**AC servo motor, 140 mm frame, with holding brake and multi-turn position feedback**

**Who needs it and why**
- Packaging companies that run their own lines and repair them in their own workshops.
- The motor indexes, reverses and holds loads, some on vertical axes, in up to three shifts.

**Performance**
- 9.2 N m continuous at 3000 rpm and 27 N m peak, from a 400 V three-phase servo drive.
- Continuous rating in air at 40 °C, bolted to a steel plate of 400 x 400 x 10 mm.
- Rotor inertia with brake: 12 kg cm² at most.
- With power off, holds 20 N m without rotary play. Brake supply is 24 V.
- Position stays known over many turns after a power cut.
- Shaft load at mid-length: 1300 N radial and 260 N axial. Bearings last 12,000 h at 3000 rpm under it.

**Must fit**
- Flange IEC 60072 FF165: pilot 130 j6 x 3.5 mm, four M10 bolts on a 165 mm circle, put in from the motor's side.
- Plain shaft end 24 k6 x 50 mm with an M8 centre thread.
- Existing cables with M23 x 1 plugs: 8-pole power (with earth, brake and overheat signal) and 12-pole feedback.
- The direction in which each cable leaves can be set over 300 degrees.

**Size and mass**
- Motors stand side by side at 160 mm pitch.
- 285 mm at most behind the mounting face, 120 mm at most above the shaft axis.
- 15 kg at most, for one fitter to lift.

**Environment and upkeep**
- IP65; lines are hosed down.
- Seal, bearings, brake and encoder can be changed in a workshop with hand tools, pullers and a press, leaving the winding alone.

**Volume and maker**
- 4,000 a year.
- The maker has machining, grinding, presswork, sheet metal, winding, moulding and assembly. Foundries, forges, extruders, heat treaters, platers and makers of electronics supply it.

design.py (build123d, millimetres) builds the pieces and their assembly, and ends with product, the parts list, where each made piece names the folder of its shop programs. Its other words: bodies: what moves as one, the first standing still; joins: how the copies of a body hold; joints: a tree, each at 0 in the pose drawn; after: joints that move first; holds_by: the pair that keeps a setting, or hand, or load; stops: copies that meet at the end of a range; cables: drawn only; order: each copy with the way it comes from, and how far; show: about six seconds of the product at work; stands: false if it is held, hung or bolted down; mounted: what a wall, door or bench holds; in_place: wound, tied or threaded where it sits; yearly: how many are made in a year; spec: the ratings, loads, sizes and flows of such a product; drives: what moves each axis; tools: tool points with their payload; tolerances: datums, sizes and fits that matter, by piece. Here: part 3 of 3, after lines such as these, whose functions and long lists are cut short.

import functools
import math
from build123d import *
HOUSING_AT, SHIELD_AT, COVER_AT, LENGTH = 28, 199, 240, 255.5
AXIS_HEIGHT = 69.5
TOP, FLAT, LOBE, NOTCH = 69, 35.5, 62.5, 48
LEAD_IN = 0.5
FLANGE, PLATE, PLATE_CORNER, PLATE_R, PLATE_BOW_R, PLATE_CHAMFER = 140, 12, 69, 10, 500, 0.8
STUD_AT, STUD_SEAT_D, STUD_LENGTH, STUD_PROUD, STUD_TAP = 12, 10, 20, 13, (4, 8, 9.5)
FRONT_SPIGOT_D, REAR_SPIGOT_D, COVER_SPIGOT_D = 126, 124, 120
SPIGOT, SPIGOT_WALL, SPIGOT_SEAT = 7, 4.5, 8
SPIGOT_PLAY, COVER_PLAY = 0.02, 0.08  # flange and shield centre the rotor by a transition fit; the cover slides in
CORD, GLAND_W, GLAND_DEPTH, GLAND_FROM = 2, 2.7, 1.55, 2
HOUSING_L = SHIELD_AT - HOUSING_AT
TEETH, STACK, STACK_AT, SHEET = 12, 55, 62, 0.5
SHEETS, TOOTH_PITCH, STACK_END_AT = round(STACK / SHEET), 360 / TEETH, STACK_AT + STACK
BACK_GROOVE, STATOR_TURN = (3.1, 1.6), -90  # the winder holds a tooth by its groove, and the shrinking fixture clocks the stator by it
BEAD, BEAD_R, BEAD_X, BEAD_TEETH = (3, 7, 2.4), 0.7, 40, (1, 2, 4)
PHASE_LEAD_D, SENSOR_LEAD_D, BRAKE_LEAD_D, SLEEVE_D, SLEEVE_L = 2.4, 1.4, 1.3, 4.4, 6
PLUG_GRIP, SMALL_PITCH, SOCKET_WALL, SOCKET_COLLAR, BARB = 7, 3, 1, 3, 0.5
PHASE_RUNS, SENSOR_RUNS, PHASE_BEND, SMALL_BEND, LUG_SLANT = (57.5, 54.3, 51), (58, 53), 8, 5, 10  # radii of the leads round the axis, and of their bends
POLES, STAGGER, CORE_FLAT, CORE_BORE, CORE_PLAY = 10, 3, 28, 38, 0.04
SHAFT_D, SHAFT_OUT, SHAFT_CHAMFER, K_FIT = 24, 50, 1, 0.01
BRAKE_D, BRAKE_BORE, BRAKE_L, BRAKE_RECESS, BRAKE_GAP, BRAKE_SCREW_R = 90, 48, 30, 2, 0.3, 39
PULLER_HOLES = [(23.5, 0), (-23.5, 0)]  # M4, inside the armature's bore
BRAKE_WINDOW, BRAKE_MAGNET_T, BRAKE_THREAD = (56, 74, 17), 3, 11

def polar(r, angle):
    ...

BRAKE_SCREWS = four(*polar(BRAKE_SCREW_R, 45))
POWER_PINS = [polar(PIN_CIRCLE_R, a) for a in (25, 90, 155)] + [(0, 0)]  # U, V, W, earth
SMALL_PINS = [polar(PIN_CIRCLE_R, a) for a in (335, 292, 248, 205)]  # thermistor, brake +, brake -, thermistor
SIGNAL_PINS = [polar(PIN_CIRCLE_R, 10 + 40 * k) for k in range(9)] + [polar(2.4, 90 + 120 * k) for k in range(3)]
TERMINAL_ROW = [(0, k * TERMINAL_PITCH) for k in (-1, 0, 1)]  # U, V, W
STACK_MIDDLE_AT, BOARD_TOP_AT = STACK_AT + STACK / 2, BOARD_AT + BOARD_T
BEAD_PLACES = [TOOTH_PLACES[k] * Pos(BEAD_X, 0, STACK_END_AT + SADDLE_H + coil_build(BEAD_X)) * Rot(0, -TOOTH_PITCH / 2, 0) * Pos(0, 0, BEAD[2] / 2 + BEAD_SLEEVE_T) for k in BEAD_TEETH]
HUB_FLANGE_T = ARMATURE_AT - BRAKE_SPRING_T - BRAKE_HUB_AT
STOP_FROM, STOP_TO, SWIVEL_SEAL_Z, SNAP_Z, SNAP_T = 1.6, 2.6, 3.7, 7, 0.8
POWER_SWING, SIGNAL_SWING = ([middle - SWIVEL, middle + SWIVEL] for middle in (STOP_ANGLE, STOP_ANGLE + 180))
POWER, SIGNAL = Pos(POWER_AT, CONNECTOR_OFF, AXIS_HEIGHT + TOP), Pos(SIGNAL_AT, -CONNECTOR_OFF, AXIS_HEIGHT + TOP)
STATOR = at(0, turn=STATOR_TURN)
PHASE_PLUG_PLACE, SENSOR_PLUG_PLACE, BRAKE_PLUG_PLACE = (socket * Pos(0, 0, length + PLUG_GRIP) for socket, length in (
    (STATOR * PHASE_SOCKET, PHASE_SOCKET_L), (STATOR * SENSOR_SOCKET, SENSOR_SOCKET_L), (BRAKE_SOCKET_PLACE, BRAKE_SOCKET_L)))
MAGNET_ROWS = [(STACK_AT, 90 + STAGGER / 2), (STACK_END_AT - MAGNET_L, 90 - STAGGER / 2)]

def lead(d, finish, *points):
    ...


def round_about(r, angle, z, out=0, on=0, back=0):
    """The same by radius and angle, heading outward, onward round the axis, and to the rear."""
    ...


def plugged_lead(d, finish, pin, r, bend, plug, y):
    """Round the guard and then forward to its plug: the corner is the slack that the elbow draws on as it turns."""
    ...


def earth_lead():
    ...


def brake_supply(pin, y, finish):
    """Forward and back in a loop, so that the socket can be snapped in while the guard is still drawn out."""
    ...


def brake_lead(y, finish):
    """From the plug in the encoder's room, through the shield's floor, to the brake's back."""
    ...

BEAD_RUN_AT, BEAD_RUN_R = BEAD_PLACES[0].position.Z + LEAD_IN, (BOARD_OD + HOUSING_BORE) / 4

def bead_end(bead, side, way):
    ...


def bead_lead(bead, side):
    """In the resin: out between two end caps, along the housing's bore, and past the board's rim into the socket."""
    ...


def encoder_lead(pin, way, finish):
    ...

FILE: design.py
# ---------------------------------------------------------------- product

def copies(piece, first, last):
    return [f"{piece}-{k}" for k in range(first, last + 1)]


def tooth_stack(tooth):
    return copies("Tooth lamination", tooth * (SHEETS - 1) + 1, (tooth + 1) * (SHEETS - 1)) + [f"End lamination-{tooth + 1}"]


def put(names, way, travel):
    return {"put": [names] if isinstance(names, str) else names, "from": list(way), "travel": travel}


def outward(angle):
    return 0, *polar(1, angle)


def made(folder, material, finish, **more):
    return {"folder": folder, "material": material, "finish": finish, **more}


def bought(name, material, finish, grams=None, **more):
    return {"bought": name, "material": material, "finish": finish, **({"grams": grams} if grams else {}), **more}


FRONT, REAR, UP, NEAR = (-1, 0, 0), (1, 0, 0), (0, 0, 1), (0, -1, 0)
CORE, MAGNETS = copies("Rotor lamination", 1, SHEETS), copies("Magnet", 1, 2 * POLES)
BRAKE_MOVING, BRAKE_FIXED = ["Brake hub-1", "Brake diaphragm-1", "Brake armature-1"], ["Brake body-1", "Brake coil-1", "Brake magnet-1"]
ENCODER_MOVING, ENCODER_FIXED = ["Encoder shaft-1", "Encoder disc-1"], ["Encoder body-1", "Encoder board-1", "Encoder cap-1", "Encoder torque arm-1"]
POWER_INSERT, SIGNAL_INSERT = ["Power insert-1", *copies("Power pin", 1, 4), *copies("Auxiliary pin", 1, 4)], ["Signal insert-1", *copies("Signal pin", 1, 12), "Signal face ring-1"]
POWER_ELBOW, SIGNAL_ELBOW = ([f"{name} elbow-1", f"{name} barrel-1", f"{name} barrel ring-1", *[f"Swivel {part}-{k}" for part in ("O-ring", "friction ring", "snap ring")]]
                             for k, name in enumerate(("Power", "Signal"), 1))
PHASE_HEADER = ["Phase socket-1", *copies("Phase terminal", 1, 3)]

BEARING_6307 = "deep groove ball bearing 6307-2Z 35 x 80 x 21, clearance C3, high-temperature grease"
BEARING_6205 = "deep groove ball bearing 6205-2Z 25 x 52 x 15, clearance C3, high-temperature grease"
SEAL = "radial shaft seal DIN 3760 A 35 x 80 x 10 FKM"
BRAKE_MAGNET = "permanent-magnet holding brake 23 Nm 24 V 24 W, magnet body"
BRAKE_ARMATURE = "holding brake 23 Nm, balanced armature on a keyed hub with puller threads"
ENCODER = "multi-turn sine-cosine encoder, 128 periods, 7 to 12 V, taper shaft"
ANGLED_SHELL = "M23 rotatable angled connector shell, flange 25 x 25, with a friction swivel that holds 2 N m and its stop at a corner"
POWER_CONTACTS, SIGNAL_CONTACTS = "M23 power insert with crimp pins, 8 poles, 630 V 30 A", "M23 signal insert with crimp pins, 12 poles"
HEADER, SMALL_CRIMP_PLUG = "keyed board socket for potting, 3 ways, 5 mm pitch, 630 V 16 A", "keyed latching crimp plug, 2 ways, 3 mm pitch"
RADIAL_LOAD, AXIAL_LOAD, SHAFT_END_MIDDLE = 1300, 260, [-SHAFT_OUT / 2, 0, AXIS_HEIGHT]
SPIGOT_LANDS = GLAND_FROM / 2, SPIGOT - 2 * LEAD_IN  # before and behind the O-ring
STEEL, BLACK, GOLD = "steel C45", "black paint", "gold"


def centring(size, *seats):
    """The band of spigots or of their seats, each as (diameter, z)."""
    return {"features": [{"at": [d / 2, 0, z], "size": size} for d, z in seats]}


def tooth_steps(tooth):
    angle = STATOR_TURN + tooth * TOOTH_PITCH
    return {"group": f"tooth {tooth + 1}", "steps": [
        *[put(sheet, REAR, 2) for sheet in tooth_stack(tooth)],
        put(f"End cap-{2 * tooth + 1}", FRONT, 10), put(f"End cap-{2 * tooth + 2}", REAR, 10),
        put(f"Slot liner-{2 * tooth + 1}", outward(angle + 90), 15), put(f"Slot liner-{2 * tooth + 2}", outward(angle - 90), 15),
        {"put": [f"Coil-{tooth + 1}"], "in_place": "wound"}, *[put(f"Phase separator-{tooth // 2 + 1}", outward(angle + 105), 10)] * (tooth % 2)]}


def tooth_joins(tooth):
    stack, coil = tooth_stack(tooth), f"Coil-{tooth + 1}"
    caps, liners = copies("End cap", 2 * tooth + 1, 2 * tooth + 2), copies("Slot liner", 2 * tooth + 1, 2 * tooth + 2)
    return [*[[a, b, "press"] for a, b in zip(stack, stack[1:])], *[[coil, cap, "linked"] for cap in caps], [coil, "Wiring board-1", "solder"],
            *[[piece, "Potting-1", "glue"] for piece in (coil, *caps, *liners, stack[0], stack[-1])]]


def connector_steps(number, sleeve, shell, insert):
    """The wired insert goes into the shell, and the plugs through the wall. The elbow is then turned to the front, the rear and both sides, where its flute clears one screw,
    and left midway between its stops until the plugs are in."""
    return [put(sleeve, UP, 25), put(f"Connector gasket-{number}", UP, 10),
            {"group": f"connector {number}", "steps": [{"put": [f"Connector base-{number}", *shell]}, put(insert, FRONT, 25)]}, put(f"@connector {number}", UP, 15),
            put(copies("Connector screw", 4 * number - 3, 4 * number), UP, 45)]


product = {
    "name": "AC servo motor, 140 mm frame, with holding brake",
    "yearly": 4000,
    "pieces": {
        "Front flange": made("front_flange", "aluminium A356", "aluminium",
                             threads=[{"male": False, "d": 4, "pitch": 0.7, "from": [0, TOP, STUD_AT], "to": [0, TOP - STUD_TAP[1], STUD_AT]}]),
        "Housing": made("housing", "aluminium 6063-T6", BLACK, inside="aluminium"),
        "Rear shield": made("rear_shield", "aluminium A356", BLACK, inside="aluminium"),
        "End cover": made("end_cover", "aluminium A356", BLACK),
        "Shaft": made("shaft", STEEL, "steel"),
        "Tooth lamination": made("tooth_lamination", "electrical steel M400-50A", "steel"),
        "End lamination": made("end_lamination", "electrical steel M400-50A", "steel"),
        "Rotor lamination": made("rotor_lamination", "electrical steel M400-50A", "steel"),
        "Balance ring": made("balance_ring", "aluminium 6061-T6", "aluminium"),
        "Brake shim": made("brake_shim", "stainless steel 304", "steel"),
        "Slot liner": made("slot_liner", "card", "#efe6c8 plastic"),
        "Phase separator": made("phase_separator", "card", "#efe6c8 plastic"),
        "Lead guard": made("lead_guard", "PBT-GF30 V0", "black plastic"),
        "End cap": made("end_cap", "PPS-GF40", "#d9c9a3 plastic"),
        "Retaining ring": made("retaining_ring", "PPS-GF40", "#d9c9a3 plastic"),
        "Wiring board": made("wiring_board", "FR4", "green plastic"),
        "Rating plate": made("rating_plate", "PET", "#b9c4d0 plastic"),
        "Hammer label": made("hammer_label", "PET", "#e57f8c plastic"),
        "Heat label": made("heat_label", "PET", "#d6d37c plastic"),
        "Test label": made("test_label", "PET", "#b9c4d0 plastic"),
        "Earth label": made("earth_label", "PET", "white plastic"),
        # wire and tape are bought on the reel and wound in place; each winding is one body
        "Coil": bought("enamelled copper wire 1.06 mm, class H, 51 turns", "copper", "copper", 66),
        "Bandage": bought("glass tape in epoxy, two layers", "fabric", "#cfc9a0 plastic", 6),
        "Potting": bought("filled epoxy potting resin, class H, 1 W/mK", "bakelite", "#3a2f2a plastic", 400),

        "Balance putty": bought("epoxy balancing putty", "bakelite", "blue plastic"),
        "Thermistor": bought("PTC thermistor 130 C, DIN 44082, with double-insulated leads", "PET", "blue plastic", 0.3),
        "Thermistor sleeve": bought("aramid and polyester shrink sleeve, 0.5 wall, class F, 5 kV", "PET", "white plastic"),
        "Lead sleeve": bought("heat-shrink sleeve 4.8 / 2.4, lined with adhesive", "PET", "black plastic"),
        "Magnet": bought("NdFeB magnet N45SH 27.4 x 16.5 x 4, nickel plated", STEEL, "nickel", 11),
        "Front bearing inner": bought(BEARING_6307, "bearing steel 100Cr6", "steel", 120),
        "Front bearing outer": bought(BEARING_6307, "bearing steel 100Cr6", "steel", 340),
        "Rear bearing inner": bought(BEARING_6205, "bearing steel 100Cr6", "steel"),
        "Rear bearing outer": bought(BEARING_6205, "bearing steel 100Cr6", "steel"),
        "Front circlip": bought("circlip DIN 472 80 x 2.5", "spring steel", "blackened steel", flexible=True),
        "Rear circlip": bought("circlip DIN 472 52 x 2", "spring steel", "blackened steel", flexible=True),
        "Hub circlip": bought("circlip DIN 471 30 x 1.5", "spring steel", "blackened steel", flexible=True),
        "Shaft circlip": bought("circlip DIN 471 25 x 1.2", "spring steel", "blackened steel", flexible=True),
        "Hub shim": bought("shim ring DIN 988 30 x 42 x 0.5", "steel DC01", "steel"),
        "Inner shim": bought("shim ring DIN 988 25 x 35 x 0.5", "steel DC01", "steel"),
        "Outer shim": bought("shim ring DIN 988 42 x 52 x 0.5", "steel DC01", "steel"),
        "Wave spring": bought("wave washer 79 x 71 x 0.8, 4 high when free", "spring steel", "blackened steel", flexible=True),
        "Shaft seal": bought(SEAL, "rubber FKM", "#5e3436 rubber", 65),
        "Seal garter": bought(SEAL, "stainless steel 304", "steel", 1.5),
        "Front O-ring": {"bought": "ORING 122.5x2", "material": "rubber FKM"},
        "Rear O-ring": {"bought": "ORING 120.5x2", "material": "rubber FKM"},
        "Cover O-ring": {"bought": "ORING 116.5x2", "material": "rubber FKM"},
        "Brake key": bought("parallel key DIN 6885 A 8 x 7 x 20", STEEL, "steel"),
        "Brake hub": bought(BRAKE_ARMATURE, STEEL, "zinc steel",
                            threads=[{"male": False, "d": 4, "pitch": 0.7, "from": [x, y, HUB_FLANGE_T], "to": [x, y, 0]} for x, y in PULLER_HOLES]),
        "Brake diaphragm": bought(BRAKE_ARMATURE, "spring steel", "blackened steel"),
        "Brake armature": bought(BRAKE_ARMATURE, "mild steel S235", "steel"),
        "Brake body": bought(BRAKE_MAGNET, "mild steel S235", "zinc steel",
                             threads=[{"male": False, "d": 5, "pitch": 0.8, "from": [x, y, BRAKE_L], "to": [x, y, BRAKE_L - BRAKE_THREAD]} for x, y in BRAKE_SCREWS]),
        "Brake coil": bought(BRAKE_MAGNET, "copper", "copper", 150),
        "Brake magnet": bought(BRAKE_MAGNET, STEEL, "nickel"),
        "Encoder shaft": bought(ENCODER, "stainless steel 303", "steel"),
        "Encoder disc": bought(ENCODER, "glass", "clear", 2),
        "Encoder body": bought(ENCODER, "aluminium 6061-T6", "aluminium"),
        "Encoder board": bought(ENCODER, "FR4", "green plastic", 5),
        "Encoder cap": bought(ENCODER, "PBT-GF30", "black plastic"),
        "Encoder torque arm": bought(ENCODER, "stainless spring steel 301", "steel"),
        "Encoder plug": bought("keyed crimp plug, 8 ways, 1.25 mm pitch, rated 125 C", "PA6-GF30", "white plastic"),
        "Earth lug": bought("crimp ring terminal M4, 1.5 mm2", "copper", "tin"),
        "Phase socket": bought(HEADER, "PPS-GF40", "black plastic"),
        "Phase terminal": bought(HEADER, "brass C360", "tin"),
        "Phase plug": bought("keyed latching crimp plug, 3 ways, 5 mm pitch, 630 V 16 A", "PPS-GF40", "black plastic"),
        "Thermistor socket": bought("keyed crimp socket for potting, 2 ways, 3 mm pitch", "PPS-GF40", "white plastic"),
        "Thermistor plug": bought(SMALL_CRIMP_PLUG, "PPS-GF40", "white plastic"),
        "Brake socket": bought("keyed snap-in crimp socket, 2 ways, 3 mm pitch, rated 125 C", "PA6-GF30 V0", "white plastic"),
        "Brake plug": bought(SMALL_CRIMP_PLUG, "PPS-GF40", "white plastic"),
        "Wall sleeve": bought("silicone collar grommet 15.4 x 17.2, cut aslant to 14", "silicone", "white rubber"),
        "Long wall sleeve": bought("silicone collar grommet 15.4 x 17.2, cut aslant to 17.5", "silicone", "white rubber"),
        "Connector gasket": bought("flat gasket for M23 flange base 25 x 25 x 1", "rubber FKM", "black rubber"),
        "Connector base": bought(ANGLED_SHELL, "zinc", BLACK),
        "Swivel O-ring": bought(ANGLED_SHELL, "rubber FKM", "black rubber"),
        "Swivel friction ring": bought(ANGLED_SHELL, "stainless spring steel 301", "steel", flexible=True),
        "Swivel snap ring": bought(ANGLED_SHELL, "spring steel", "blackened steel", flexible=True),
        "Power elbow": bought(ANGLED_SHELL, "zinc", BLACK),
        "Power barrel": bought(ANGLED_SHELL, "zinc", "nickel"),
        "Power barrel ring": bought(ANGLED_SHELL, "rubber FKM", "black rubber"),
        "Power insert": bought(POWER_CONTACTS, "PBT-GF30 V0", "#d5d8d6 plastic"),
        "Power pin": bought(POWER_CONTACTS, "brass C360", GOLD),
        "Auxiliary pin": bought(POWER_CONTACTS, "brass C360", GOLD),
        "Signal elbow": bought(ANGLED_SHELL, "zinc", BLACK),
        "Signal barrel": bought(ANGLED_SHELL, "zinc", "nickel"),
        "Signal barrel ring": bought(ANGLED_SHELL, "rubber FKM", "#6f9c6f rubber"),
        "Signal insert": bought(SIGNAL_CONTACTS, "PBT-GF30 V0", "#a9acac plastic"),
        "Signal pin": bought(SIGNAL_CONTACTS, "brass C360", GOLD),
        "Signal face ring": bought(SIGNAL_CONTACTS, "rubber FKM", "#5fa565 rubber"),
        # all screws and the earth stud go in with thread-locking compound, except the earth screw, which has its lock washer
        "Connector screw": {"bought": "ISO4762 M2.5x10", "finish": "blackened steel"},
        "Flange screw": {"bought": "ISO4762 M5x35", "finish": "zinc steel"},
        "Shield screw": {"bought": "ISO4762 M5x45"},
        "Cover screw": {"bought": "ISO7380 M4x14", "finish": "blackened steel"},
        "Brake screw": {"bought": "ISO4762 M5x16"},
        "Arm screw": {"bought": "ISO7380 M3x8"},
        "Encoder screw": {"bought": "ISO4762 M4x40"},
        "Earth screw": {"bought": "ISO4762 M4x8"},
        "Lock washer": bought("serrated lock washer DIN 6798 A 4.3", "spring steel", "zinc steel"),
        "Dowel": {"bought": "ISO2338 3x10"},
        "Earth stud": {"bought": "ISO4026 M4x20", "finish": "zinc steel"},
        "Earth nut": {"bought": "ISO4032 M4", "finish": "zinc steel"},
        "Earth washer": {"bought": "ISO7089 M4", "finish": "zinc steel"},
    },
    "tolerances": {
        "Front flange": centring("js7", *[(FRONT_SPIGOT_D - SPIGOT_PLAY, HOUSING_AT + z) for z in SPIGOT_LANDS]),
        "Housing": centring("JS7", (FRONT_SPIGOT_D, SPIGOT / 2), (REAR_SPIGOT_D, HOUSING_L - SPIGOT / 2)),
        "Rear shield": centring("js7", *[(REAR_SPIGOT_D - SPIGOT_PLAY, -z) for z in SPIGOT_LANDS]),
    },
    "bodies": {
        "frame": ["Housing-1"],
        "rotor": ["Shaft-1", *CORE, *MAGNETS, "Bandage-1", *copies("Balance ring", 1, 2), *copies("Balance putty", 1, 2), "Front bearing inner-1", "Rear bearing inner-1",
                  "Hub circlip-1", "Shaft circlip-1", "Brake key-1", "Hub shim-1", "Inner shim-1", *BRAKE_MOVING, *ENCODER_MOVING, "Encoder screw-1"],
        "power elbow": POWER_ELBOW + POWER_INSERT,
        "signal elbow": SIGNAL_ELBOW + SIGNAL_INSERT,
    },
    "joins": [
        *[join for tooth in range(TEETH) for join in tooth_joins(tooth)],
        [tooth_stack(0)[SHEETS // 2], "Housing-1", "press"],
        *[[piece, "Potting-1", "glue"] for piece in ("Housing-1", "Wiring board-1", "Phase socket-1", "Thermistor socket-1", *copies("Retaining ring", 1, 2),
                                                     *copies("Phase separator", 1, TEETH // 2), *copies("Thermistor sleeve", 1, 3))],
        *[[f"Thermistor-{k}", f"Thermistor sleeve-{k}", "glue"] for k in (1, 2, 3)],
        *[[terminal, "Wiring board-1", "solder"] for terminal in PHASE_HEADER[1:]],
        ["Lead sleeve-1", "Earth lug-1", "glue"], ["Brake socket-1", "Lead guard-1", "snap"],
        *[join for k in (1, 2) for join in ([f"Balance ring-{k}", "Shaft-1", "press"], [f"Balance putty-{k}", f"Balance ring-{k}", "glue"])],
        *[[a, b, "glue"] for a, b in zip(CORE, CORE[1:])], [CORE[0], "Shaft-1", "glue"],
        *[[magnet, CORE[SHEETS // 4 if k < POLES else -SHEETS // 4], "glue"] for k, magnet in enumerate(MAGNETS)],
        *[["Bandage-1", magnet, "glue"] for magnet in MAGNETS],
        ["Front bearing inner-1", "Shaft-1", "press"], ["Rear bearing inner-1", "Shaft-1", "press"], ["Brake hub-1", "Shaft-1", "press"], ["Shaft seal-1", "Front flange-1", "press"],
        ["Dowel-1", "Housing-1", "press"], ["Dowel-2", "Housing-1", "press"], ["Wall sleeve-1", "Housing-1", "press"], ["Long wall sleeve-1", "Rear shield-1", "press"],
        # plugs, inserts and contacts latch in their seats
        ["Encoder plug-1", "Encoder board-1", "press"], *[[f"{name} plug-1", f"{name} socket-1", "press"] for name in ("Phase", "Thermistor", "Brake")],
        ["Power insert-1", "Power barrel-1", "press"], ["Signal insert-1", "Signal barrel-1", "press"], ["Signal face ring-1", "Signal barrel-1", "press"],
        *[[pin, insert, "press"] for insert, *parts in (POWER_INSERT, SIGNAL_INSERT) for pin in parts if " pin-" in pin],
        ["Rating plate-1", "Housing-1", "glue"], ["Hammer label-1", "Housing-1", "glue"], ["Heat label-1", "Rear shield-1", "glue"],
        ["Test label-1", "Rear shield-1", "glue"], ["Earth label-1", "Front flange-1", "glue"],
    ],
    "joints": [
        {"name": "shaft", "type": "hinge", "on": "frame", "moves": "rotor", "at": [STACK_MIDDLE_AT, 0, AXIS_HEIGHT], "axis": [1, 0, 0]},
        {"name": "power swivel", "type": "hinge", "on": "frame", "moves": "power elbow", "at": list((POWER * Pos(0, 0, SNAP_Z)).position), "axis": [0, 0, 1], "range": POWER_SWING,
         "after": {"signal swivel": 90}, "holds_by": ["Swivel friction ring-1", "Connector base-1"]},
        {"name": "signal swivel", "type": "hinge", "on": "frame", "moves": "signal elbow", "at": list((SIGNAL * Pos(0, 0, SNAP_Z)).position), "axis": [0, 0, 1], "range": SIGNAL_SWING,
         "holds_by": ["Swivel friction ring-2", "Connector base-2"]},
    ],
    "stops": [{"joint": joint, "at": end, "between": between}
              for joint, swing, between in (("power swivel", POWER_SWING, ["Power elbow-1", "Connector base-1"]), ("signal swivel", SIGNAL_SWING, ["Signal elbow-1", "Connector base-2"]))
              for end in swing],
    # Warm, 204 turns a phase on 0.73 mWb a pole give 1.44 N m per A: 9.2 N m at 3000 rpm with 6.4 A and 300 V, 11.1 at standstill with 7.7 A,
    # and, with the teeth saturating, 27 at the peak with 21 A up to 2800 rpm. Unloaded it reaches 4000 rpm on 360 V.
    "drives": [{"joint": "shaft", "by": ["Coil-1", "Magnet-1"], "rated": 9.2, "peak": 27, "speed": 18000, "brake": True}],
    "tools": [{"on": "Shaft-1", "at": SHAFT_END_MIDDLE, "payload_kg": math.ceil(RADIAL_LOAD / 9.81)}],
    # Rails, all from the drive in its cabinet, which also holds the fuses, the overcurrent trip and the stop circuit:
    #   400 V three-phase, 7.8 A, 21 A peak: power pins U, V, W, three leads of 1.5 mm2, phase plug and socket, wiring board, twelve coils in star
    #   earth: middle power pin, a lead of 1.5 mm2, lug on the housing's rib; the outer stud is on the flange
    #   24 V, 1 A: two auxiliary pins, brake socket and plug, the brake's two leads; the brake holds when this rail drops
    #   thermistor input, 2.5 V, with double insulation from the winding: two auxiliary pins, thermistor plug and socket, three beads in series, one on each phase
    #   7 to 12 V, 60 mA, with sine, cosine, their references and two data lines: eight signal pins, eight leads, the encoder's plug
    "cables": [
        *[plugged_lead(PHASE_LEAD_D, f"{colour} plastic", pin, r, PHASE_BEND, PHASE_PLUG_PLACE, y)
          for pin, r, (_, y), colour in zip(POWER_PINS, PHASE_RUNS, TERMINAL_ROW, ("brown", "black", "grey"))],
        earth_lead(),
        *[cable for pin, side, finish in ((SMALL_PINS[1], 1, "red plastic"), (SMALL_PINS[2], -1, "blue plastic"))
          for cable in (brake_supply(pin, side * SMALL_PITCH / 2, finish), brake_lead(side * SMALL_PITCH / 2, finish))],
        *[plugged_lead(SENSOR_LEAD_D, "white plastic", pin, r, SMALL_BEND, SENSOR_PLUG_PLACE, side * SMALL_PITCH / 2) for pin, r, side in zip(SMALL_PINS[::3], SENSOR_RUNS, (-1, 1))],
        bead_lead(0, -1), lead(SENSOR_LEAD_D, "white plastic", bead_end(0, 1, 1), bead_end(1, -1, 1)),
        lead(SENSOR_LEAD_D, "white plastic", bead_end(1, 1, 1), round_about(BEAD_X, STATOR_TURN + (BEAD_TEETH[1] + 1) * TOOTH_PITCH, BEAD_RUN_AT, on=1), bead_end(2, -1, 1)), bead_lead(2, 1),
        *[encoder_lead(pin, way, f"{colour} plastic") for way, (pin, colour) in enumerate(zip(sorted(SIGNAL_PINS[:8]), ("red", "blue", "white", "brown", "pink", "black", "grey", "green")))],
    ],
    "order": [
        {"put": ["Housing-1"]}, put("Dowel-1", FRONT, 15), put("Dowel-2", REAR, 15),
        {"group": "stator", "steps": [
            *[step for tooth in range(TEETH) for step in (tooth_steps(tooth), put(f"@tooth {tooth + 1}", REAR, 100))],
            put("Retaining ring-1", FRONT, 25), put("Retaining ring-2", REAR, 25),
            *[step for k, place in enumerate(BEAD_PLACES, 1) for step in (put(f"Thermistor sleeve-{k}", REAR, 15), put(f"Thermistor-{k}", (STATOR * place).y_axis.direction, 9))],
            put("Wiring board-1", REAR, 10), put(PHASE_HEADER, REAR, 10), put("Thermistor socket-1", REAR, 10)]},
        put("@stator", FRONT, 125), {"put": ["Potting-1"], "in_place": "poured"},
        # the housing is wired while its rear end is open and empty
        *connector_steps(1, "Wall sleeve-1", POWER_ELBOW, POWER_INSERT), put(["Phase plug-1", "Thermistor plug-1"], REAR, 65),
        put("Earth lug-1", REAR, 25), put("Lead sleeve-1", REAR, 25), put("Lock washer-1", REAR, 25), put("Earth screw-1", REAR, 35),
        {"group": "guard", "steps": [{"put": ["Lead guard-1"]}, put("Brake socket-1", FRONT, 70)]}, put("@guard", REAR, 65),
        {"group": "rotor", "steps": [
            {"put": ["Shaft-1"]}, put("Balance ring-1", REAR, 170), *[put(sheet, REAR, 160) for sheet in CORE], put("Balance ring-2", REAR, 105),
            *[put(magnet, outward(MAGNET_ROWS[k // POLES][1] + k * 360 / POLES), 10) for k, magnet in enumerate(MAGNETS)],
            {"put": ["Bandage-1"], "in_place": "wound"}, put("Brake key-1", UP, 10), put("Balance putty-1", FRONT, 10), put("Balance putty-2", REAR, 10)]},
        # the rotor is pressed into the front bearing, whose inner ring is backed through the seal's bore
        {"group": "drive end", "steps": [
            {"put": ["Front flange-1"]}, put(["Front bearing inner-1", "Front bearing outer-1"], FRONT, 50), put("Wave spring-1", FRONT, 30), put("Front circlip-1", FRONT, 25),
            put("Front O-ring-1", REAR, 15), put("@rotor", REAR, 105)]},
        put("@drive end", FRONT, 200), put(copies("Flange screw", 1, 8), FRONT, 45),
        # the armature is wider than the stator's bore, so hub and rear bearing go on now: the shaft's output end stands on the anvil,
        # and a sleeve bears on the hub, then on the bearing's inner ring, so that no balls carry the force
        put(BRAKE_MOVING, REAR, 70), put("Hub shim-1", REAR, 45), put("Hub circlip-1", REAR, 45),
        {"group": "rear end", "steps": [
            {"put": ["Rear shield-1"]}, put("Brake shim-1", FRONT, 10), put(BRAKE_FIXED, FRONT, 10), put(copies("Brake screw", 1, 4), REAR, 60),
            put(["Rear bearing inner-1", "Rear bearing outer-1"], REAR, 45), put("Outer shim-1", REAR, 30), put("Rear circlip-1", REAR, 30), put("Rear O-ring-1", FRONT, 40)]},
        put("@rear end", REAR, 60), put(copies("Shield screw", 1, 4), REAR, 55), put("Inner shim-1", REAR, 30), put("Shaft circlip-1", REAR, 30), put("Brake plug-1", REAR, 45),
        put(ENCODER_MOVING + ENCODER_FIXED, REAR, 35), put("Encoder screw-1", REAR, 50), put(copies("Arm screw", 1, 2), REAR, 40),
        *connector_steps(2, "Long wall sleeve-1", SIGNAL_ELBOW, SIGNAL_INSERT), put("Encoder plug-1", UP, 12),
        {"group": "cover", "steps": [{"put": ["End cover-1"]}, put("Cover O-ring-1", FRONT, 10)]}, put("@cover", REAR, 20), put(copies("Cover screw", 1, 4), REAR, 25),
        put(["Shaft seal-1", "Seal garter-1"], FRONT, 70),
        put("Earth stud-1", UP, 15), put("Earth nut-1", UP, 15), put("Earth washer-1", UP, 15), put("Earth washer-2", UP, 15), put("Earth nut-2", UP, 15),
        put(["Rating plate-1", "Heat label-1", "Test label-1"], NEAR, 10), put(["Hammer label-1", "Earth label-1"], UP, 10),
    ],
    "show": [
        {"move": {"signal swivel": 160}, "seconds": 0.7}, {"move": {"power swivel": -160}, "seconds": 0.7},
        {"move": {"shaft": 360}, "seconds": 1}, {"move": {"shaft": 180}, "seconds": 0.7}, {"move": {"shaft": 1440}, "seconds": 2, "steady": True},
        {"move": {"power swivel": 0, "signal swivel": 0}, "seconds": 0.9},
    ],
    "stands": False,
    "mounted": ["Front flange-1"],
    "spec": {
        "size": [LENGTH + SHAFT_OUT, FLANGE, None], "grams": 13000, "volts": 400, "watts": 2890, "ip": 65,
        "mates": [["Front flange-1", "PCD 165"], ["Shaft-1", "M8"]],
        "loads": [{"on": "Shaft-1", "newtons": RADIAL_LOAD, "way": [0, 0, -1], "at": SHAFT_END_MIDDLE}, {"on": "Shaft-1", "newtons": AXIAL_LOAD, "way": [1, 0, 0], "at": SHAFT_END_MIDDLE},
                  {"joint": "shaft", "newton_metres": 27}],
    },
}
